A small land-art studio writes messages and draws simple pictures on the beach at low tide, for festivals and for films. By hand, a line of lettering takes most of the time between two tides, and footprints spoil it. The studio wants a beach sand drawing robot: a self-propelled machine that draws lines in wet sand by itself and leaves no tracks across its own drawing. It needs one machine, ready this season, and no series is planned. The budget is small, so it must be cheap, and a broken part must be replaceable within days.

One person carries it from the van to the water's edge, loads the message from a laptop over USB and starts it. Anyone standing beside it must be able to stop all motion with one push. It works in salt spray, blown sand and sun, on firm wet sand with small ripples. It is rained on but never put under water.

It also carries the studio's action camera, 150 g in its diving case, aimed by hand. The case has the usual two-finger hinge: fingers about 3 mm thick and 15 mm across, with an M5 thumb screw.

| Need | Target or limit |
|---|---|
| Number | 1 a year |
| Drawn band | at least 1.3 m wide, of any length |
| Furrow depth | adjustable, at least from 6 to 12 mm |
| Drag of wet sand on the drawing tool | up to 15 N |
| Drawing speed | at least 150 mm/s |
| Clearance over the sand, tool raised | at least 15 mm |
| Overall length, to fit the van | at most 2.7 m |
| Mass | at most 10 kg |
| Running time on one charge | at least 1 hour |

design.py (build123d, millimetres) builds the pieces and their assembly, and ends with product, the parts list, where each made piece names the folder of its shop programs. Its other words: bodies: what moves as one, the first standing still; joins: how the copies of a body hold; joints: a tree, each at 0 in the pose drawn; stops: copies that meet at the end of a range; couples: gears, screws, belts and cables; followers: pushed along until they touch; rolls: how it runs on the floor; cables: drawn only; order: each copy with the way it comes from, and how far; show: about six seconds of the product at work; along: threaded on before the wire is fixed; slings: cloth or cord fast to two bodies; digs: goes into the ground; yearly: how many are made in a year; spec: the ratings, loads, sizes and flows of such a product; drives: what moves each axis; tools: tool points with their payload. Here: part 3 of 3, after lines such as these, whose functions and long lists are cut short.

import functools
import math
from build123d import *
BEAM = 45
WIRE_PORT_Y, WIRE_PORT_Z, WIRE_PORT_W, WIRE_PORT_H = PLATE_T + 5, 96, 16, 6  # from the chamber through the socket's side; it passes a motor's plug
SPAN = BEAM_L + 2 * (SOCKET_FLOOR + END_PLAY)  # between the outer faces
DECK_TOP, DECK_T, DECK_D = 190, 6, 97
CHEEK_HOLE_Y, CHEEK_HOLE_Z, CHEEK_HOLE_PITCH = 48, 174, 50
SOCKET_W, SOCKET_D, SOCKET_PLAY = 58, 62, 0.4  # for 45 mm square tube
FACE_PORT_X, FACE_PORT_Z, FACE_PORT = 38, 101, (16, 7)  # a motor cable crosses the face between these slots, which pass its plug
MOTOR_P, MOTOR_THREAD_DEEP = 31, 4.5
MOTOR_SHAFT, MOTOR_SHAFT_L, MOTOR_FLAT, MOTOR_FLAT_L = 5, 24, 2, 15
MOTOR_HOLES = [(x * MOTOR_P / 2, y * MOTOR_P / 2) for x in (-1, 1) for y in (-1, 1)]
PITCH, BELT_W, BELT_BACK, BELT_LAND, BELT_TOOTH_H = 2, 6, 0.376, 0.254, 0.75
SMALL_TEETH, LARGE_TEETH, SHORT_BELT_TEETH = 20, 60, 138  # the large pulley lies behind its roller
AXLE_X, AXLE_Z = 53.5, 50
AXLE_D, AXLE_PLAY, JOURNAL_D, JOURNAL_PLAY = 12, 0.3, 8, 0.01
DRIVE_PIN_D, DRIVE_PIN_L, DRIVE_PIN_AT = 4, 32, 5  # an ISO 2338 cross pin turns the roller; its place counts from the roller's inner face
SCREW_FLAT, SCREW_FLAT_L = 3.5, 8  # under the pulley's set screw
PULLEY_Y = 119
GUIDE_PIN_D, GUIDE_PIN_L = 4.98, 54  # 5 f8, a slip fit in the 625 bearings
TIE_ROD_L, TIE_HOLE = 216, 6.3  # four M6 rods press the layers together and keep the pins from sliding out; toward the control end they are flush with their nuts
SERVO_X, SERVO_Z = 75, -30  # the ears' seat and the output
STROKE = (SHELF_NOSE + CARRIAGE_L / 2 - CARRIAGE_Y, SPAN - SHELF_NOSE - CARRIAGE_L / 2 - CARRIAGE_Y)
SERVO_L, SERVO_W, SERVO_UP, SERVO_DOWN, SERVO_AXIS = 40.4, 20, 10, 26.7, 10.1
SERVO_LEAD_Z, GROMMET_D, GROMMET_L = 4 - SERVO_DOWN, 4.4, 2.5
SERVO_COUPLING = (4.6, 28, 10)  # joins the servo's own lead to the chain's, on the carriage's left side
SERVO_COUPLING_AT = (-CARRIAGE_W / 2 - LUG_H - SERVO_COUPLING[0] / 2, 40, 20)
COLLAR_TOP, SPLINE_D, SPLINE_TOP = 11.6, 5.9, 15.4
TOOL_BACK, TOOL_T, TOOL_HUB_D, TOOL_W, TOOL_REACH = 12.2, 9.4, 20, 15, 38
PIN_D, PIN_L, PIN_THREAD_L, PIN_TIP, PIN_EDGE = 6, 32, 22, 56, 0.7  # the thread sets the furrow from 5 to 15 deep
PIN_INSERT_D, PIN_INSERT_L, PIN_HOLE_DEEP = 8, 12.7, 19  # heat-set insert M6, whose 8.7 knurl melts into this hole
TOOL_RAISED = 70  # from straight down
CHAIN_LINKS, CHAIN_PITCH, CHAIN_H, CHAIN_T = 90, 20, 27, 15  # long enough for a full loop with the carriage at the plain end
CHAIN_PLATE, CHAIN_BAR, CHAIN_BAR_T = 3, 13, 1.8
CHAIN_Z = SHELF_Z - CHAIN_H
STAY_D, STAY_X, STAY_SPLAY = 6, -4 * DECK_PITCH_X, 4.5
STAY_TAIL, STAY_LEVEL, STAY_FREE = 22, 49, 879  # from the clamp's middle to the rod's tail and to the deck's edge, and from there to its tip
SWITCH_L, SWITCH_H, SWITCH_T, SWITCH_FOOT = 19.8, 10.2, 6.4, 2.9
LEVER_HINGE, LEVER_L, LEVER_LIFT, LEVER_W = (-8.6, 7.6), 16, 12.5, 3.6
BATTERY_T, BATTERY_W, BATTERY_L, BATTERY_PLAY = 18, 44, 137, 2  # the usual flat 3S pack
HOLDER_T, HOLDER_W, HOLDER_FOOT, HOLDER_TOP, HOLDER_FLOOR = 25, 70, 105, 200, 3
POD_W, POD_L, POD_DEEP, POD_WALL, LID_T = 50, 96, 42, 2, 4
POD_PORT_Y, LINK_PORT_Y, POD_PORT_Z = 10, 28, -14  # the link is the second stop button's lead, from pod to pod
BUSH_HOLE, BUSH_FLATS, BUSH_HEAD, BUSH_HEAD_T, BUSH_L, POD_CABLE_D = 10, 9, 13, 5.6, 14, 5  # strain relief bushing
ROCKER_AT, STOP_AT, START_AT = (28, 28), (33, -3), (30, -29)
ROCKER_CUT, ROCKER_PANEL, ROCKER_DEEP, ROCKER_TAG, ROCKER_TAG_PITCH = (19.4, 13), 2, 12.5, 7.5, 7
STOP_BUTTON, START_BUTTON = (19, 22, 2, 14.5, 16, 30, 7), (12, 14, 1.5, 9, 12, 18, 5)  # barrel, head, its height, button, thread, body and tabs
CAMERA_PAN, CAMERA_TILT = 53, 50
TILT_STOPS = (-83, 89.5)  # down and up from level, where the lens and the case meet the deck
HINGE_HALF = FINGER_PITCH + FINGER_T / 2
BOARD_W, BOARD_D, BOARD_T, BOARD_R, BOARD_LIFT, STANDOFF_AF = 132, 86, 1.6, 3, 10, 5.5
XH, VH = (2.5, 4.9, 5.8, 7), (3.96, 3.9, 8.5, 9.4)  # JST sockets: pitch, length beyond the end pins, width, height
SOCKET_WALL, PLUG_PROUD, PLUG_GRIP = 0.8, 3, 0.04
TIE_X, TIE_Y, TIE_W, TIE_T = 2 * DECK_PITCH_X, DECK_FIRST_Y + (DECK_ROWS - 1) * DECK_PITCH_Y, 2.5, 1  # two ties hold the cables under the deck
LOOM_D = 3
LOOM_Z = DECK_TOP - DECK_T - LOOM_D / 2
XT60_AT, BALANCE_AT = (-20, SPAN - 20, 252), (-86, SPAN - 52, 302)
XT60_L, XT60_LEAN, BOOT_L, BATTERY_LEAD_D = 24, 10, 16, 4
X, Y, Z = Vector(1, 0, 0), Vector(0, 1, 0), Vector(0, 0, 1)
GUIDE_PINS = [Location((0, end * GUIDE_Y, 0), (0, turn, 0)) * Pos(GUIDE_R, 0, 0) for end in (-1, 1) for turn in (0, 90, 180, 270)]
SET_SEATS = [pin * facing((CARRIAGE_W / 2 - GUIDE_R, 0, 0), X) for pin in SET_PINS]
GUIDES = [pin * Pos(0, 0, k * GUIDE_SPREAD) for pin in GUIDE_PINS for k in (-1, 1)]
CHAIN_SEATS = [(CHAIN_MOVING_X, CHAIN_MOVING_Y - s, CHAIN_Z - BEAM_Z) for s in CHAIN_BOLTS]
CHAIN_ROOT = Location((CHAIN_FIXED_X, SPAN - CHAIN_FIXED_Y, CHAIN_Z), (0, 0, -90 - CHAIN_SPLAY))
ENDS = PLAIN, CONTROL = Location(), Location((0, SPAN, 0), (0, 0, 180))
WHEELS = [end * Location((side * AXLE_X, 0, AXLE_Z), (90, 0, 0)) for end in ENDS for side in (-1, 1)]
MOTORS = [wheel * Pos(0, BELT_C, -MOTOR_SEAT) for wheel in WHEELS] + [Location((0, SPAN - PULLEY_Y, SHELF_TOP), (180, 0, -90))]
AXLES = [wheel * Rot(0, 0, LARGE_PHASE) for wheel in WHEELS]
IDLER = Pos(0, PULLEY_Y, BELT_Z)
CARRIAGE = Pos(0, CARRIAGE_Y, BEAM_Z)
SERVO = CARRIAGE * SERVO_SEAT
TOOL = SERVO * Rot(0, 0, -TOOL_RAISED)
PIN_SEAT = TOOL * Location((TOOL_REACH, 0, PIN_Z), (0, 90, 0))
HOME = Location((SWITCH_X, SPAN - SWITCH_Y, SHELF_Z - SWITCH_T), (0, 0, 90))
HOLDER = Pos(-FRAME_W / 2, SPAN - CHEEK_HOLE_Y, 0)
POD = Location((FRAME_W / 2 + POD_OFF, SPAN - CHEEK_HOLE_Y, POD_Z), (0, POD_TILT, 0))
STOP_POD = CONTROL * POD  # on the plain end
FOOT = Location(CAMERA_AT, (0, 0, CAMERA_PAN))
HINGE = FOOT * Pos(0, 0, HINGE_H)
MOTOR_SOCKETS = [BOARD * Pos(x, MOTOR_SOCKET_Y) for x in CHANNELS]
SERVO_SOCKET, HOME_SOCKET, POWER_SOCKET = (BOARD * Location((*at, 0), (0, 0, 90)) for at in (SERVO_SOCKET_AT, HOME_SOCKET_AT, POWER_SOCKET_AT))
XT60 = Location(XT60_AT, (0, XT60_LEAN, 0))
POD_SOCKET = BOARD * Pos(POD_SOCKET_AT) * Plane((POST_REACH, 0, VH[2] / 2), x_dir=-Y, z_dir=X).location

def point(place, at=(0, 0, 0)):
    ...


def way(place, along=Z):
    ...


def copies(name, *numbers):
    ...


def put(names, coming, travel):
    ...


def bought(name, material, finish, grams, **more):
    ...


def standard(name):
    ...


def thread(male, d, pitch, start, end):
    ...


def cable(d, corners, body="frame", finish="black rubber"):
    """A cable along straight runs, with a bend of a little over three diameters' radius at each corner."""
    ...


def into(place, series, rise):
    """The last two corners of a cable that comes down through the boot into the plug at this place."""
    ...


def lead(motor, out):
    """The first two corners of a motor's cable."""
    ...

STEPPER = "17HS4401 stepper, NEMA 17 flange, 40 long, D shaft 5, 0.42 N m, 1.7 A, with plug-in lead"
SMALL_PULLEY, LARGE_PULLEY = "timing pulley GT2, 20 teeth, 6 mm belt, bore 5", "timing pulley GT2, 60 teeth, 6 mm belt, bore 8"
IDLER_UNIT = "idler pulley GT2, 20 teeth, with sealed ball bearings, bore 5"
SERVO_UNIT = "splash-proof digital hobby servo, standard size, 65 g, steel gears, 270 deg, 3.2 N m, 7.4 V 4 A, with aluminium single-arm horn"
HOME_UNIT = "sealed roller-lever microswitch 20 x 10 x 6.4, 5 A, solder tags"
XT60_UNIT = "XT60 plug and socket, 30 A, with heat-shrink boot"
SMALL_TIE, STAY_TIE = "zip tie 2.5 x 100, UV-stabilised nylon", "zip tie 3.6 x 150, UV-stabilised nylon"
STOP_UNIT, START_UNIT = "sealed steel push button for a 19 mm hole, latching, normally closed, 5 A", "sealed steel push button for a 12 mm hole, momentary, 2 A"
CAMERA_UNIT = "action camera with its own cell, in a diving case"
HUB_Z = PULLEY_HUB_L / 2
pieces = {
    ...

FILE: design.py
    "Stepper caps": bought(STEPPER, "die-cast aluminium", "aluminium", 54, threads=[thread(False, 3, 0.5, (x, y, 0), (x, y, -MOTOR_THREAD_DEEP)) for x, y in MOTOR_HOLES]),
    "Stepper stator": bought(STEPPER, "laminated steel", "black paint", 222.6),
    "Stepper shaft": bought(STEPPER, "stainless steel 303", "ground steel", 4.1),
    "Stepper plug": bought(STEPPER, "pa66", "white plastic", 0.5),
    "Motor pulley": bought(SMALL_PULLEY, "aluminium 6061", "aluminium", 6, threads=[thread(False, 3, 0.5, out * 2.5 + Z * HUB_Z, out * 8 + Z * HUB_Z) for out in (X, Y)]),
    "Motor pulley set screws": bought(SMALL_PULLEY, "steel 45H", "black steel", 0.45, threads=[thread(True, 3, 0.5, out * r + Z * HUB_Z, out * (r + 5) + Z * HUB_Z) for out, r in ((X, MOTOR_SHAFT / 2), (Y, MOTOR_FLAT))]),
    "Roller pulley": bought(LARGE_PULLEY, "aluminium 6061", "aluminium", 32, threads=[thread(False, 4, 0.7, out * 4 + Z * HUB_Z, out * 10 + Z * HUB_Z) for out in (X, Y)]),
    "Roller pulley set screws": bought(LARGE_PULLEY, "steel 45H", "black steel", 0.8, threads=[thread(True, 4, 0.7, out * r + Z * HUB_Z, out * (r + 5) + Z * HUB_Z) for out, r in ((X, JOURNAL_D / 2), (Y, SCREW_FLAT))]),
    "Roller belt": bought("timing belt round-tooth 2 mm, 6 wide, endless, 276 long, 138 teeth", "rubber", "black rubber", 2.1, flexible=True),
    "Carriage belt": bought("timing belt round-tooth 2 mm, 6 wide, open, 3500 long", "rubber", "black rubber", 26, flexible=True),
    "Idler wheel": bought(IDLER_UNIT, "aluminium 6061", "aluminium", 3),
    "Idler hub": bought(IDLER_UNIT, "stainless steel", "stainless steel", 2),
    # All ball bearings are the stainless kind with rubber seals (2RS); the list names only their sizes
    "Axle bearing inner ring": standard("BEARING 608"),
    "Axle bearing outer ring": standard("BEARING 608"),
    "Guide bearing inner ring": standard("BEARING 625"),
    "Guide bearing outer ring": standard("BEARING 625"),
    "Servo case": bought(SERVO_UNIT, "pa6, glass-filled", "black plastic", 63.8),
    "Servo output": bought(SERVO_UNIT, "brass", "brass", 1.2, threads=[thread(False, 3, 0.5, (0, 0, SPLINE_TOP), (0, 0, SPLINE_TOP - 4.8))]),
    "Servo horn": bought(SERVO_UNIT, "aluminium 6061", "aluminium", 1),
    "Servo coupling": bought("servo lead plug and socket, 3 ways, keyed, 5 A peak", "pa66", "black plastic", 1.5),
    "Cable chain": bought(f"cable chain 10 x 20, pitch 20, bend radius 28, {CHAIN_LINKS} links, with a 3 x 0.5 mm2 servo lead drawn in", "PA6", "black plastic", 402, flexible=True),
    "Stay rod": bought(f"pultruded carbon fibre rod {STAY_D} x {STAY_TAIL + STAY_LEVEL + STAY_FREE}", "carbon fibre", "black plastic", 42),
    "Stay tie": bought(STAY_TIE, "pa66", "black plastic", 0.65, flexible=True),
    "Stay tip tie": bought(STAY_TIE, "pa66", "black plastic", 0.6, flexible=True),
    "Home switch case": bought(HOME_UNIT, "pbt", "black plastic", 1.6),
    "Home switch lever": bought(HOME_UNIT, "stainless steel 301", "stainless steel", 0.3),
    "Battery": bought("lithium polymer battery 3S 11.1 V 3000 mAh with 10 A protection board and thermistor, 137 x 44 x 18", "lithium polymer", "#c4c7c9 plastic", 235),
    "Battery plug": bought(XT60_UNIT, "pa66", "#e8b820 plastic", 7),
    "Plug boot": bought(XT60_UNIT, "polyolefin", "black plastic", 0.8),
    "Balance plug": bought("JST XH plug, 4 ways, on the battery's balance lead", "pa66", "white plastic", 0.4),
    "Main switch": bought("rectangular rocker switch 21 x 15, cut-out 19.2 x 13, 1-pole, 10 A", "pa66", "black plastic", 4),
    "Stop button": bought(STOP_UNIT, "stainless steel 304", "stainless steel", 25, threads=[thread(True, 19, 1, (0, 0, 0), (0, 0, -STOP_BUTTON[4]))]),
    "Stop button nut": bought(STOP_UNIT, "nickel brass", "nickel", 4.2, threads=[thread(False, 19, 1, (0, 0, 0), (0, 0, 3))]),
    "Start button": bought(START_UNIT, "stainless steel 304", "stainless steel", 5.8, threads=[thread(True, 12, 0.75, (0, 0, 0), (0, 0, -START_BUTTON[4]))]),
    "Start button nut": bought(START_UNIT, "nickel brass", "nickel", 1.1, threads=[thread(False, 12, 0.75, (0, 0, 0), (0, 0, 3))]),
    "Cord bush": bought("strain relief bushing, hole 10 x 9, round cord 5", "pa6", "black plastic", 0.95),
    "Loom tie": bought(SMALL_TIE, "pa66", "black plastic", 0.2, flexible=True),
    "Coupling tie": bought(SMALL_TIE, "pa66", "black plastic", 0.2, flexible=True),
    "Stepper driver": bought("DRV8825 stepper driver module with heat sink, 8.2 to 45 V, 2.2 A, with pin headers", "FR4", "#3a2440 plastic", 3.5),
    "Arduino Nano": bought("Arduino Nano module, 7 to 12 V, with stacking pin headers", "FR4", "#1c3560 plastic", 9),
    "USB cap": bought("silicone dust cap for USB mini-B", "silicone", "black rubber", 0.3),
    "Motor socket": bought("JST XH socket, 4 ways, 3 A", "pa66", "white plastic", 0.5),
    "Motor plug": bought("JST XH plug, 4 ways, 3 A", "pa66", "white plastic", 0.4),
    "Signal socket": bought("JST XH socket, 3 ways, 3 A", "pa66", "white plastic", 0.4),
    "Signal plug": bought("JST XH plug, 3 ways, 3 A", "pa66", "white plastic", 0.3),
    "Servo socket": bought("JST VH socket, 3 ways, 10 A", "pa66", "black plastic", 1),
    "Servo plug": bought("JST VH plug, 3 ways, 10 A", "pa66", "black plastic", 0.9),
    "Pod socket": bought("JST VH socket, side entry, 5 ways, 10 A", "pa66", "black plastic", 1.6),
    "Pod plug": bought("JST VH plug, 5 ways, 10 A", "pa66", "black plastic", 1.5),
    "Power socket": bought("JST VH socket, 2 ways, 10 A", "pa66", "black plastic", 0.7),
    "Power plug": bought("JST VH plug, 2 ways, 10 A", "pa66", "black plastic", 0.6),
    "Motor boot": bought("heat-shrink tube 3:1, 12/4, cut to 16", "polyolefin", "black plastic", 0.45),
    "Signal boot": bought("heat-shrink tube 3:1, 12/4, cut to 15", "polyolefin", "black plastic", 0.4),
    "Servo boot": bought("heat-shrink tube 3:1, 15/5, cut to 18", "polyolefin", "black plastic", 0.6),
    "Pod boot": bought("heat-shrink tube 3:1, 19/6, cut to 20", "polyolefin", "black plastic", 0.9),
    "Power boot": bought("heat-shrink tube 3:1, 12/4, cut to 17", "polyolefin", "black plastic", 0.5),
    "Camera": bought(CAMERA_UNIT, "PC", "white plastic", 140),
    "Camera lens": bought(CAMERA_UNIT, "PC", "black plastic", 8),
    "Thumb screw": bought("action-camera thumb screw M5", "PC", "black plastic", 9, threads=[thread(True, 5, 0.8, (0, 0, -8), (0, 0, -2 * HINGE_HALF - 5))]),
    "Board standoff": bought("hexagon standoff M3 x 10, female-female, 5.5 across flats, brass", "brass", "brass", 1.76, threads=[thread(False, 3, 0.5, (0, 0, z), (0, 0, BOARD_LIFT / 2)) for z in (0, BOARD_LIFT)]),
    "Idler washer": bought("DIN 9021 washer M5, 5.3 x 15 x 1.2, A2", "stainless steel 304", "stainless steel", 1.5),
    "Insert": {"bought": "INSERT M3x6"},
    "Guide insert": {"bought": "INSERT M3x4"},
    "Pin insert": bought("brass heat-set insert M6 x 12.7, for an 8 mm hole", "brass", "brass", 2.4, threads=[thread(False, PIN_D, 1, (0, 0, 0), (0, 0, -PIN_INSERT_L))]),
    "Guide pin": bought(f"ground stainless shaft 5 f8, cut to {GUIDE_PIN_L}", "stainless steel 304", "stainless steel", 8.3),

    # Screws, the tie rods' nuts and the pulleys' set screws get medium thread locker, which is not listed
    **{name: standard(size) for size, names in {
        "ISO7089 M2": ["Switch washer"], "ISO7089 M3": ["Motor washer", "Servo washer", "Chain washer"], "ISO7089 M6": ["Cross washer", "Tie washer"], "ISO7089 M8": ["Pulley washer", "Axle washer"],
        "ISO4032 M2": ["Switch nut"], "ISO4032 M3": ["Guide jam nut"], "ISO4026 M3x8": ["Guide set screw"], "ISO4035 M6": ["Pin nut"], "DIN1587 M5": ["Dome nut"],
        "ISO10511 M3": ["Chain nut", "Cheek nut"], "ISO7040 M5": ["Idler nut"], "ISO7040 M6": ["Cross nut"], "ISO7040 M8": ["Axle nut"],
        "ISO4762 M3x6": ["Board screw"], "ISO4762 M3x10": ["Motor screw", "Standoff screw", "Horn screw"], "ISO4762 M3x12": ["Foot screw"], "ISO4762 M3x14": ["Pod screw"], "ISO4762 M3x20": ["Holder screw"],
        "ISO4762 M3x35": ["Chain screw"], "ISO4762 M3x40": ["Chain bolt"], "ISO4017 M5x35": ["Idler bolt"], f"ROD M6x{TIE_ROD_L}": ["Tie rod"], "ISO4032 M6": ["Tie nut"], "ISO7380 M6x70": ["Cross bolt"],
        "ISO4762 M2x16": ["Switch screw"], "TAPPING 2.9x13": ["Clamp screw", "Servo screw", "Lid screw", "Stay screw"], f"ISO2338 {DRIVE_PIN_D}x{DRIVE_PIN_L}": ["Drive pin"],
    }.items() for name in names},
}

FOUR, FIVE, EIGHT, SIXTEEN = (range(1, n + 1) for n in (4, 5, 8, 16))
FRAMES = ["Plain end frame-1", "Control end frame-1"]
BOARD_PLUGS = [*(("Motor", n) for n in FIVE), ("Signal", 1), ("Servo", 1), ("Pod", 1), ("Power", 1)]
pair = lambda name, n: copies(name, 2 * n - 1, 2 * n)
four = lambda name, n: copies(name, *range(4 * n - 3, 4 * n + 1))
bodies = {
    "frame": ["Beam-1", *FRAMES],
    **{f"roller {n}": [f"{name}-{n}" for name in ("Roller", "Axle", "Drive pin", "Roller pulley", "Roller pulley set screws", "Pulley washer", "Bearing spacer")]
       + [copy for name in ("Axle bearing inner ring", "Axle washer", "Axle nut") for copy in pair(name, n)] for n in FOUR},
    **{f"rotor {n}": [f"{name}-{n}" for name in ("Stepper shaft", "Motor pulley", "Motor pulley set screws")] for n in FIVE},
    "idler": ["Idler wheel-1"],
    "carriage": ["Carriage-1", "Servo case-1", "Servo coupling-1", "Coupling tie-1", *copies("Guide bearing inner ring", *SIXTEEN), *copies("Guide pin", *EIGHT), *copies("Tie rod", *FOUR), *copies("Tie washer", *EIGHT), *copies("Tie nut", *EIGHT),
                 *(copy for name in ("Clamp screw", "Servo washer", "Servo screw", "Guide insert", "Guide set screw", "Guide jam nut") for copy in four(name, 1)),
                 *(copy for name in ("Belt clamp", "Insert", "Chain washer", "Chain screw") for copy in pair(name, 1))],
    **{f"guide {n}": [f"Guide bearing outer ring-{n}"] for n in SIXTEEN},
    "tool": [f"{name}-1" for name in ("Servo output", "Servo horn", "Tool arm", "Pin insert", "Horn screw", "Tool pin", "Pin nut")],
    "home lever": ["Home switch lever-1"],
    "camera pan": ["Camera foot-1", "Insert-3", "Foot screw-1", "Thumb screw-1", "Dome nut-1"],
    "camera tilt": ["Camera-1", "Camera lens-1"],
}


def hinge(name, on, at, axis, **more):
    return {"name": name, "type": "hinge", "on": on, "moves": name, "at": at, "axis": list(axis), **more}


joints = [
    *(hinge(f"roller {n}", "frame", point(WHEELS[n - 1]), Y) for n in FOUR),
    *(hinge(f"rotor {n}", "frame", point(MOTORS[n - 1]), Y if n < 5 else Z) for n in FIVE),
    hinge("idler", "frame", point(IDLER), Z),
    {"name": "carriage", "type": "slide", "on": "frame", "moves": "carriage", "at": point(CARRIAGE), "axis": list(Y), "range": list(STROKE)},
    *(hinge(f"guide {n}", "carriage", point(CARRIAGE * GUIDES[n - 1]), way(GUIDES[n - 1])) for n in SIXTEEN),
    hinge("tool", "carriage", point(SERVO), X, range=[0, 2 * TOOL_RAISED]),
    hinge("home lever", "frame", point(HOME, (*LEVER_HINGE, SWITCH_T / 2)), -Z, range=[0, 10.5]),
    # The camera is aimed by hand with the foot screw and the thumb screw slack, which then clamp it
    hinge("camera pan", "frame", point(FOOT), Z, holds_by=["Camera foot-1", FRAMES[0]]),
    hinge("camera tilt", "camera pan", point(HINGE), way(HINGE, X), range=[CAMERA_TILT + stop for stop in TILT_STOPS], holds_by=["Camera-1", "Camera foot-1"]),
]

joins = [
    *([f"Axle bearing outer ring-{n}", FRAMES[n > 4], "press"] for n in EIGHT),
    *([f"Drive pin-{n}", f"Axle-{n}", "press"] for n in FOUR),
    # The knurled inserts are melted in with a hot iron, not pressed cold
    *([copy, "Carriage-1", "press"] for copy in (*pair("Insert", 1), *four("Guide insert", 1))), ["Insert-3", "Camera foot-1", "press"], ["Pin insert-1", "Tool arm-1", "press"],
    ["Battery-1", "Battery holder-1", "rests"], ["Main switch-1", "Pod lid-1", "snap"], ["Cord bush-1", "Switch pod-1", "snap"], ["Cord bush-2", "Switch pod-1", "snap"], ["Cord bush-3", "Stop pod-1", "snap"],
    *([copy, FRAMES[1], "tie"] for copy in pair("Loom tie", 1)), *(["Coupling tie-1", held, "tie"] for held in ("Carriage-1", "Servo coupling-1")),
    *([copy, held, "tie"] for copy in ("Stay tie-1", "Stay tip tie-1") for held in ("Stay rod-1", "Cable chain-1")),
    *([copy, "Controller board-1", "solder"] for copy in (*copies("Stepper driver", *FIVE), *copies("Motor socket", *FIVE), "Signal socket-1", "Servo socket-1", "Arduino Nano-1", "Pod socket-1", "Power socket-1")),
    # The plugs latch in their sockets and pull out by hand
    *([f"{kind} plug-{n}", f"{kind} socket-{n}", "press"] for kind, n in BOARD_PLUGS),
    *([f"{kind} boot-{n}", f"{kind} plug-{n}", "glue"] for kind, n in BOARD_PLUGS), ["USB cap-1", "Arduino Nano-1", "press"],
]


def motor_unit(n):
    return [f"Stepper {name}-{n}" for name in ("caps", "stator", "shaft", "plug")]


def bearing(kind, n):
    return [f"{kind} bearing {ring} ring-{n}" for ring in ("inner", "outer")]


def roller_steps(n):
    """Axle, motor, belt and roller of one of the four drives."""
    out = Vector(way(WHEELS[n - 1]))
    return [
        {"group": f"axle {n}", "steps": [
            {"put": [f"Axle-{n}"]}, put(f"Drive pin-{n}", way(AXLES[n - 1], Y), 25), put([f"Roller pulley-{n}", f"Roller pulley set screws-{n}"], -out, 90), put(f"Pulley washer-{n}", -out, 70),
            put(bearing("Axle", 2 * n - 1), -out, 70), put(f"Bearing spacer-{n}", -out, 60)]},
        put(f"@axle {n}", out, 70), put(bearing("Axle", 2 * n), -out, 25), put(f"Axle washer-{2 * n - 1}", -out, 20), put(f"Axle nut-{2 * n - 1}", -out, 20),
        {"put": motor_unit(n), "path": [list(out * -27), list(Z * -35), list(out * -120)]}, put(four("Motor washer", n), out, 10), put(four("Motor screw", n), out, 15),
        put([f"Motor pulley-{n}", f"Motor pulley set screws-{n}"], out, 25), {"put": [f"Roller belt-{n}"], "in_place": "wound"},
        put(f"Roller-{n}", out, 160), put(f"Axle washer-{2 * n}", out, 40), put(f"Axle nut-{2 * n}", out, 40),
    ]


def guide_steps(n):
    """Two bearings go into their slots, and a pin through both."""
    end = Y if n > 4 else -Y
    return [put(bearing("Guide", 2 * n - 1), end, 20), put(bearing("Guide", 2 * n), end, 20), put(f"Guide pin-{n}", way(GUIDE_PINS[n - 1]), 80)]


def plug_steps(kind, n):
    """The boot is shrunk onto its plug over a spare socket; then both go onto the board's greased socket."""
    out, group = X if kind == "Pod" else Z, f"{kind.lower()} lead {n}"
    return [{"group": group, "steps": [{"put": [f"{kind} plug-{n}"]}, put(f"{kind} boot-{n}", out, 15)]}, put(f"@{group}", out, 15)]


LID_UP, STOP_LID_UP, HINGE_WAY, PIN_WAY = Vector(way(POD)), Vector(way(STOP_POD)), Vector(way(HINGE, X)), Vector(way(PIN_SEAT))
order = [
    {"group": "plain end", "steps": [
        {"put": [FRAMES[0]]}, put("Stop pod-1", -X, 10), put(pair("Pod screw", 2), -X, 20), put(pair("Cheek nut", 3), X, 10),
        *roller_steps(1), *roller_steps(2),
        put("Idler washer-1", Z, 10), put("Idler bolt-1", Z, 45), put("Idler spacer-1", -Z, 30), put(["Idler wheel-1", "Idler hub-1"], -Z, 25), put("Idler nut-1", -Z, 15),
        {"group": "foot", "steps": [{"put": ["Camera foot-1"]}, put("Insert-3", -Z, 10)]}, put("@foot", Z, 10), put("Foot screw-1", -Z, 15),
        put(["Camera-1", "Camera lens-1"], Z, 30), put("Dome nut-1", -HINGE_WAY, 10), put("Thumb screw-1", HINGE_WAY, 25)]},
    {"group": "control end", "steps": [
        {"put": [FRAMES[1]]}, put("Stay rod-1", Z, 10), put("Stay clamp-1", Z, 10), put(four("Stay screw", 1), -Z, 15),
        # The board gets its coat once sockets and modules are soldered on and the drivers' currents are set
        {"group": "board", "steps": [{"put": ["Controller board-1"]}, put([*copies("Motor socket", *FIVE), "Signal socket-1", "Servo socket-1", "Pod socket-1", "Power socket-1"], Z, 10), put([*copies("Stepper driver", *FIVE), "Arduino Nano-1"], Z, 15)]},
        put(four("Board standoff", 1), Z, 10), put(four("Standoff screw", 1), -Z, 15), put("@board", Z, 15), put(four("Board screw", 1), Z, 25), put("USB cap-1", -X, 10),
        put("Battery holder-1", -X, 10), put(pair("Holder screw", 1), -X, 40), put(pair("Cheek nut", 1), X, 10),
        put("Switch pod-1", X, 10), put(pair("Pod screw", 1), X, 20), put(pair("Cheek nut", 2), -X, 10), put(pair("Cord bush", 1), way(POD, X), 15),
        {"group": "lid", "steps": [{"put": ["Pod lid-1"]}, put(["Main switch-1", "Stop button-1", "Start button-1"], LID_UP, 45), put(["Stop button nut-1", "Start button nut-1"], -LID_UP, 45)]},
        put("@lid", LID_UP, 45), put(four("Lid screw", 1), LID_UP, 15),
        *roller_steps(3), *roller_steps(4),
        put(motor_unit(5), Z, 45), put(four("Motor washer", 5), -Z, 10), put(four("Motor screw", 5), -Z, 15), put(["Motor pulley-5", "Motor pulley set screws-5"], -Z, 25),
        put(["Home switch case-1", "Home switch lever-1"], -Z, 10), put(pair("Switch washer", 1), Z, 10), put(pair("Switch screw", 1), Z, 25), put(pair("Switch nut", 1), -Z, 10)]},
    {"group": "carriage", "steps": [
        {"put": ["Carriage-1"]}, put(pair("Insert", 1), Z, 10), *(put(f"Guide insert-{n}", way(SET_SEATS[n - 1]), 10) for n in FOUR), *(step for n in EIGHT for step in guide_steps(n)),
        put(four("Tie rod", 1), -Y, TIE_ROD_L), *(put(four(name, n), end, 10) for name in ("Tie washer", "Tie nut") for n, end in ((1, -Y), (2, Y))),
        put(["Servo case-1", "Servo output-1", "Servo horn-1"], X, 35), put(four("Servo washer", 1), X, 20), put(four("Servo screw", 1), X, 25),
        {"group": "tool", "steps": [{"put": ["Tool arm-1"]}, put("Pin insert-1", PIN_WAY, 12), {"group": "pin", "steps": [{"put": ["Tool pin-1"]}, put("Pin nut-1", -PIN_WAY, 20)]}, put("@pin", PIN_WAY, 20)]},
        put("@tool", X, 10), put("Horn screw-1", X, 15)]},
    {"put": ["Beam-1"]}, put("@carriage", Y, 460), *(put(f"Guide {name}-{n}", way(SET_SEATS[n - 1]), 10) for name in ("set screw", "jam nut") for n in FOUR),
    # The plain end's cables are drawn through the open tube, and their plugs passed through each socket's port, before the ends are pushed home; only the plugs stand here
    put(pair("Cross sleeve", 1), X, BEAM + 5), put("@plain end", -Y, 150), put("@control end", Y, 150),
    *(step for n, side in ((1, X), (2, -X)) for step in (put(f"Cross washer-{2 * n - 1}", side, 10), put(f"Cross bolt-{n}", side, 75), put(f"Cross washer-{2 * n}", -side, 15), put(f"Cross nut-{n}", -side, 15))),
    {"put": ["Carriage belt-1"], "in_place": "wound"}, put(pair("Belt clamp", 1), -X, 10), put(four("Clamp screw", 1), -X, 20),
    put("Cable chain-1", -X, 150), put(pair("Chain washer", 1), Z, 10), put(pair("Chain screw", 1), Z, 40), put(pair("Chain bolt", 1), Z, 45), put(pair("Chain nut", 1), -Z, 10),
    {"put": ["Stay tie-1", "Stay tip tie-1"], "in_place": "tied"}, put("Servo coupling-1", -X, 10), {"put": ["Coupling tie-1"], "in_place": "tied"},
    *(step for kind, n in BOARD_PLUGS for step in plug_steps(kind, n)), {"put": pair("Loom tie", 1), "in_place": "tied"},
    # The second stop button's lead has come through the tube; its cores are pushed onto the button's tabs before the lid closes
    put("Cord bush-3", way(STOP_POD, X), 15),
    {"group": "stop lid", "steps": [{"put": ["Stop lid-1"]}, put("Stop button-2", STOP_LID_UP, 45), put("Stop button nut-2", -STOP_LID_UP, 45)]},
    put("@stop lid", STOP_LID_UP, 45), put(four("Lid screw", 2), STOP_LID_UP, 15),
    put("Battery-1", Z, 100), put(["Battery plug-1", "Plug boot-1"], Z, 10), put("Balance plug-1", Z, 10),
]

BATTERY_TOP = HOLDER * Pos(-HOLDER_T / 2, 0, HOLDER_FOOT + HOLDER_FLOOR + BATTERY_L)
CHAIN_LEAD = (CHAIN_PITCH / 2, CHAIN_T / 2 - CHAIN_BAR_T - 0.2 - LOOM_D / 2, CHAIN_H / 2)  # in an end link, beside its bolts
CHAIN_TIP = CARRIAGE * Location(CHAIN_SEATS[0], (0, 0, -90))
FACE_X, FACE_Y = FACE_PORT_X + 3, WIRE_PORT_Y - 7 * LOOM_D  # where a motor cable turns across the plain end's face
RISE_Y, FRONT_Y = SPAN - SOCKET_D - 2, SPAN - DECK_D - 12  # cables climb behind the motors, run forward under the deck and turn up round its edge


def loom(side, lane):
    """A cable's two corners under the deck, in one of the four lanes of a tie."""
    x = side * (TIE_X + lane * (LOOM_D + 0.1))
    return [(x, RISE_Y, LOOM_Z), (x, FRONT_Y, LOOM_Z)]


def over(x, place, rise, series=XH):
    """From the deck's edge up and over into the plug at this place."""
    above, plug = into(place, series, rise)
    return [(x, FRONT_Y, above[2]), above, plug]


# In the pod the cable's five cores part, and are soldered to the switches' tags; the motors' supply comes back to its core by way of the second stop button
POD_CORES = (POD_W - BUSH_L + BUSH_HEAD_T - 2, POD_PORT_Y, POD_PORT_Z)
LINK_CORES = (POD_CORES[0], LINK_PORT_Y, POD_PORT_Z)
MAIN_TAGS = [(ROCKER_AT[0] + x, ROCKER_AT[1], -ROCKER_DEEP - ROCKER_TAG) for x in (0, ROCKER_TAG_PITCH)]
STOP_TAGS, START_TAGS = ([(at[0] + k * size[0] / 4, at[1], -size[5] - size[6]) for k in (-1, 1)] for at, size in ((STOP_AT, STOP_BUTTON), (START_AT, START_BUTTON)))


def link(turn):
    """The second stop button's lead at the control end, from the pod's bush under the cheek and through the socket's port into the beam; half a turn gives its way at the plain end."""
    return [*(point(turn * POD, (POD_W + out, LINK_PORT_Y, POD_PORT_Z)) for out in (10, 18)),
            *(point(turn, at) for at in ((133, SPAN - CHEEK_HOLE_Y + LINK_PORT_Y, 92), (72, SPAN - 9.8, 92), (-9, SPAN - 9.8, 92), (-9, SPAN - 200, 86)))]


def core(start, tag, pod=POD):
    """A single core in a pod; it runs along the floor, under the switches."""
    start, tag = Vector(start), Vector(tag)
    low = Vector((start.X + tag.X) / 2, (start.Y + tag.Y) / 2, POD_WALL - POD_DEEP + 1.2)
    way_points = ((start, low - start), (low, Vector(tag.X - start.X, tag.Y - start.Y)), (tag, tag - low))
    return {"d": 1.4, "finish": "red plastic", "through": [["frame", point(pod, at), way(pod, heading.normalized())] for at, heading in way_points]}


HOME_TAGS, HOME_CORES = [(x, -SWITCH_FOOT - 6.4, SWITCH_T / 2) for x in (8, -8)], (18, -13, SWITCH_T / 2)  # normally closed, and common


def through_beam(x, z):
    """From the plain end's chamber to the control end's, above the cross bolts."""
    return [(-x, WIRE_PORT_Y, z), (-x, 200, z), (x, SPAN - 200, z), (x, SPAN - WIRE_PORT_Y, z)]


def in_chain(end, back):
    """The servo's lead in an end link of the chain, and a corner this far behind the last pivot."""
    return [point(end, CHAIN_LEAD), point(end, (-back, *CHAIN_LEAD[1:]))]


# Rails, all from the battery (11.1 V, 3 Ah) through the XT60 pair, the power plug and a resettable 5 A fuse:
#   VBAT 11.1 V, 0.1 A: behind the main switch; feeds the Nano, whose 5 V serves the drivers' logic, the home switch and the start button.
#   VMOT 11.1 V, 3.5 A at most: behind the main switch and both stop buttons; feeds five DRV8825 drivers (set to 1.5 A a phase) and the servo's converter.
#   VSERVO 7.4 V, 5 A: from that converter, through the servo plug, the cable chain and the coupling to the servo, which takes 1.1 A drawing and 4 A stalled.
# The rollers' drivers have an enable line of their own, and are live only for the step between two passes, with the pin up, so that their motors stay cool on the printed seats.
# Motor plugs, left to right: control end left, carriage, control end right, plain end left, plain end right; 4 x 0.35 mm2 each.
# The home switch is on the signal plug. Main switch, stop button and start button are on the pod's cable, 5 x 0.5 mm2.
# The second stop button's lead, 2 x 0.5 mm2, runs from pod to pod; heat-shrink tube thickens it to 5 in the bushes.
cables = [
    cable(LOOM_D, [*lead(0, 27), (-46, WIRE_PORT_Y, 90), *through_beam(2, 90), (44, SPAN - WIRE_PORT_Y, 90), (44, RISE_Y, 90), *loom(1, -1.5), *over(26, MOTOR_SOCKETS[3], 11)]),
    cable(LOOM_D, [*lead(1, 16), (FACE_X, 22, FACE_PORT_Z), (FACE_X, FACE_Y, FACE_PORT_Z), (0, FACE_Y, FACE_PORT_Z - 4), (-FACE_X, FACE_Y, FACE_PORT_Z), (-FACE_X, WIRE_PORT_Y, FACE_PORT_Z),
                   *through_beam(9, 94), (48, SPAN - WIRE_PORT_Y, 94), (48, RISE_Y, 94), *loom(1, -0.5), *over(30, MOTOR_SOCKETS[4], 11)]),
    cable(LOOM_D, [*lead(2, 12), (AXLE_X, RISE_Y, 105), *loom(1, 0.5), *over(35, MOTOR_SOCKETS[2], 18)]),
    cable(LOOM_D, [*lead(3, 12), (-45, RISE_Y, 105), *loom(-1, -0.5), *over(-30, MOTOR_SOCKETS[0], 11)]),
    cable(LOOM_D, [*lead(4, 15), (-45, SPAN - PULLEY_Y, 232), *into(MOTOR_SOCKETS[1], XH, 16)]),
    cable(LOOM_D, [point(HOME, HOME_CORES), (52, SPAN - 105, 141), (52, RISE_Y, 141), *loom(1, 1.5), *over(46, HOME_SOCKET, 11)]),
    cable(1, [point(HOME, at) for at in (HOME_CORES, HOME_TAGS[0])]),
    cable(1, [point(HOME, at) for at in (HOME_CORES, (-3, HOME_CORES[1], SWITCH_T / 2), HOME_TAGS[1])]),
    cable(LOOM_D, [*in_chain(CHAIN_ROOT, 18), (-48, RISE_Y, CHAIN_Z + CHAIN_H / 2), *loom(-1, 0.5), *over(-56, SERVO_SOCKET, 11, VH)]),
    cable(LOOM_D, [*in_chain(CHAIN_TIP * Pos(0, -2 * CHAIN_LEAD[1], 0), 20), *(point(CARRIAGE * Pos(SERVO_COUPLING_AT), at) for at in ((0, 58, 25), (0, 58, 0), (0, SERVO_COUPLING[1] / 2, 0)))], "carriage"),
    cable(LOOM_D, [*(point(CARRIAGE * Pos(SERVO_COUPLING_AT), at) for at in ((0, -SERVO_COUPLING[1] / 2, 0), (0, -SERVO_COUPLING_AT[1], 0))),
                   *(point(CARRIAGE, at) for at in ((-44, 0, -44), (8, 0, -40.5), (32, 0, -53.5), (SERVO_X + SERVO_LEAD_Z, 0, -53.5))), point(SERVO, (SERVO_AXIS + GROMMET_L, 0, SERVO_LEAD_Z))], "carriage"),
    cable(BATTERY_LEAD_D, [point(BATTERY_TOP, (0, 10, 0)), point(BATTERY_TOP, (0, 10, 22)), point(XT60, (-30, 0, 0)), point(XT60, (-XT60_L / 2, 0, 0))]),
    cable(BATTERY_LEAD_D, [point(XT60, (XT60_L / 2, 0, 0)), point(XT60, (36, 0, 0)), *into(POWER_SOCKET, VH, 16)]),
    cable(2.5, [point(BATTERY_TOP, (0, -10, 0)), point(BATTERY_TOP, (0, -10, 15)), (BALANCE_AT[0], BALANCE_AT[1], BALANCE_AT[2] - 12), BALANCE_AT], finish="red plastic"),
    cable(POD_CABLE_D, [point(POD, POD_CORES), point(POD, (POD_W + 36, POD_PORT_Y, POD_PORT_Z)), (212, SPAN - 50, 188), (120, SPAN - 55, 194), *(point(POD_SOCKET, (0, 0, VH[3] + PLUG_PROUD + out)) for out in (10, 0))], finish="dark grey rubber"),
    cable(LOOM_D, [*link(CONTROL), *link(PLAIN)[::-1]]),
    *(cable(POD_CABLE_D, [point(pod, LINK_CORES), point(pod, (POD_W + 10, LINK_PORT_Y, POD_PORT_Z))]) for pod in (POD, STOP_POD)),
    core(POD_CORES, MAIN_TAGS[1]), core(MAIN_TAGS[0], STOP_TAGS[0]), core(POD_CORES, STOP_TAGS[0]), core(LINK_CORES, STOP_TAGS[1]), core(LINK_CORES, POD_CORES),
    *(core(LINK_CORES, tag, STOP_POD) for tag in STOP_TAGS),
    core(POD_CORES, START_TAGS[0]), core(POD_CORES, START_TAGS[1]),
]

COLUMN = 30  # the step between two passes
PASS_L, STROKE_L, STROKE_S = 770, 120, 0.9
product = {
    "name": "Beach sand drawing robot",
    "yearly": 1,
    "pieces": pieces,
    "bodies": bodies,
    "joins": joins,
    "joints": joints,
    "stops": [*({"joint": "carriage", "at": at, "between": ["Carriage-1", frame]} for at, frame in zip(STROKE, FRAMES)),
              *({"joint": "camera tilt", "at": CAMERA_TILT + stop, "between": [copy, FRAMES[0]]} for stop, copy in zip(TILT_STOPS, ("Camera lens-1", "Camera-1")))],
    "couples": [
        *({"follows": f"rotor {n}", "drive": f"roller {n}", "between": [f"Motor pulley-{n}", f"Roller pulley-{n}"], "ratio": LARGE_TEETH / SMALL_TEETH, "belt": f"Roller belt-{n}"} for n in FOUR),
        {"follows": "rotor 5", "drive": "carriage", "between": ["Belt clamp-2", "Motor pulley-5"], "ratio": -360 / (SMALL_TEETH * PITCH), "belt": "Carriage belt-1"},
        {"follows": "idler", "drive": "rotor 5", "between": ["Idler wheel-1", "Motor pulley-5"], "belt": "Carriage belt-1"},
        *({"follows": f"guide {n}", "drive": "carriage", "between": ["Beam-1", f"Guide bearing outer ring-{n}"], "friction": True} for n in SIXTEEN),
    ],
    "followers": [{"joint": "home lever", "between": ["Home switch lever-1", "Carriage-1"], "toward": -1}],
    "slings": [["Cable chain-1", "frame", "carriage"]],  # a chain of stiff links that rolls in its loop
    "rolls": {"along": list(X), "wheels": [[f"roller {n}", f"Roller-{n}"] for n in FOUR]},
    "drives": [
        *({"joint": f"roller {n}", "by": [f"Stepper stator-{n}", f"Stepper shaft-{n}"], "rated": 0.5, "peak": 0.78, "speed": 70} for n in FOUR),
        # With the pin up the carriage takes 9 N of the 26 that it has at full speed; it ploughs at 200 mm/s at most, where it takes 24 N of 38
        {"joint": "carriage", "by": ["Stepper stator-5", "Stepper shaft-5"], "rated": 26, "peak": 40, "speed": 300},
        # The servo holds a third of its stall torque for good; the sand's drag takes 0.84 N m, and 0.93 with the pin at its deepest
        {"joint": "tool", "by": ["Servo case-1", "Servo output-1"], "rated": 1.05, "peak": 3.2, "speed": 350},
    ],
    "tools": [{"on": "Tool pin-1", "at": point(PIN_SEAT, (0, 0, PIN_TIP - TOOL_REACH)), "payload_kg": 0}],
    "digs": ["Tool pin-1"],
    "cables": cables,
    "order": order,
    "show": [
        {"move": {"tool": TOOL_RAISED}, "seconds": 0.3}, {"move": {"carriage": -STROKE_L}, "seconds": STROKE_S}, {"move": {"tool": 0}, "seconds": 0.3},
        {"move": {"carriage": STROKE_L - PASS_L}, "seconds": 2.2}, {"move": {"tool": TOOL_RAISED}, "seconds": 0.3}, {"move": {"carriage": -PASS_L}, "seconds": STROKE_S},
        {"move": {"tool": 2 * TOOL_RAISED}, "seconds": 0.3}, {"move": {"roll": COLUMN}, "seconds": 0.7}, {"move": {"tool": TOOL_RAISED}, "seconds": 0.3},
        {"move": {"carriage": STROKE_L - PASS_L}, "seconds": STROKE_S}, {"move": {"tool": 0}, "seconds": 0.3},
    ],
    "spec": {  # the load is the wet sand's drag, across the pin
        "grams": 8400,
        "volts": 11.1,
        "loads": [{"on": "Tool pin-1", "newtons": 15, "way": way(TOOL, -Y), "at": point(PIN_SEAT, (0, 0, PIN_TIP - TOOL_REACH))}],
    },
}
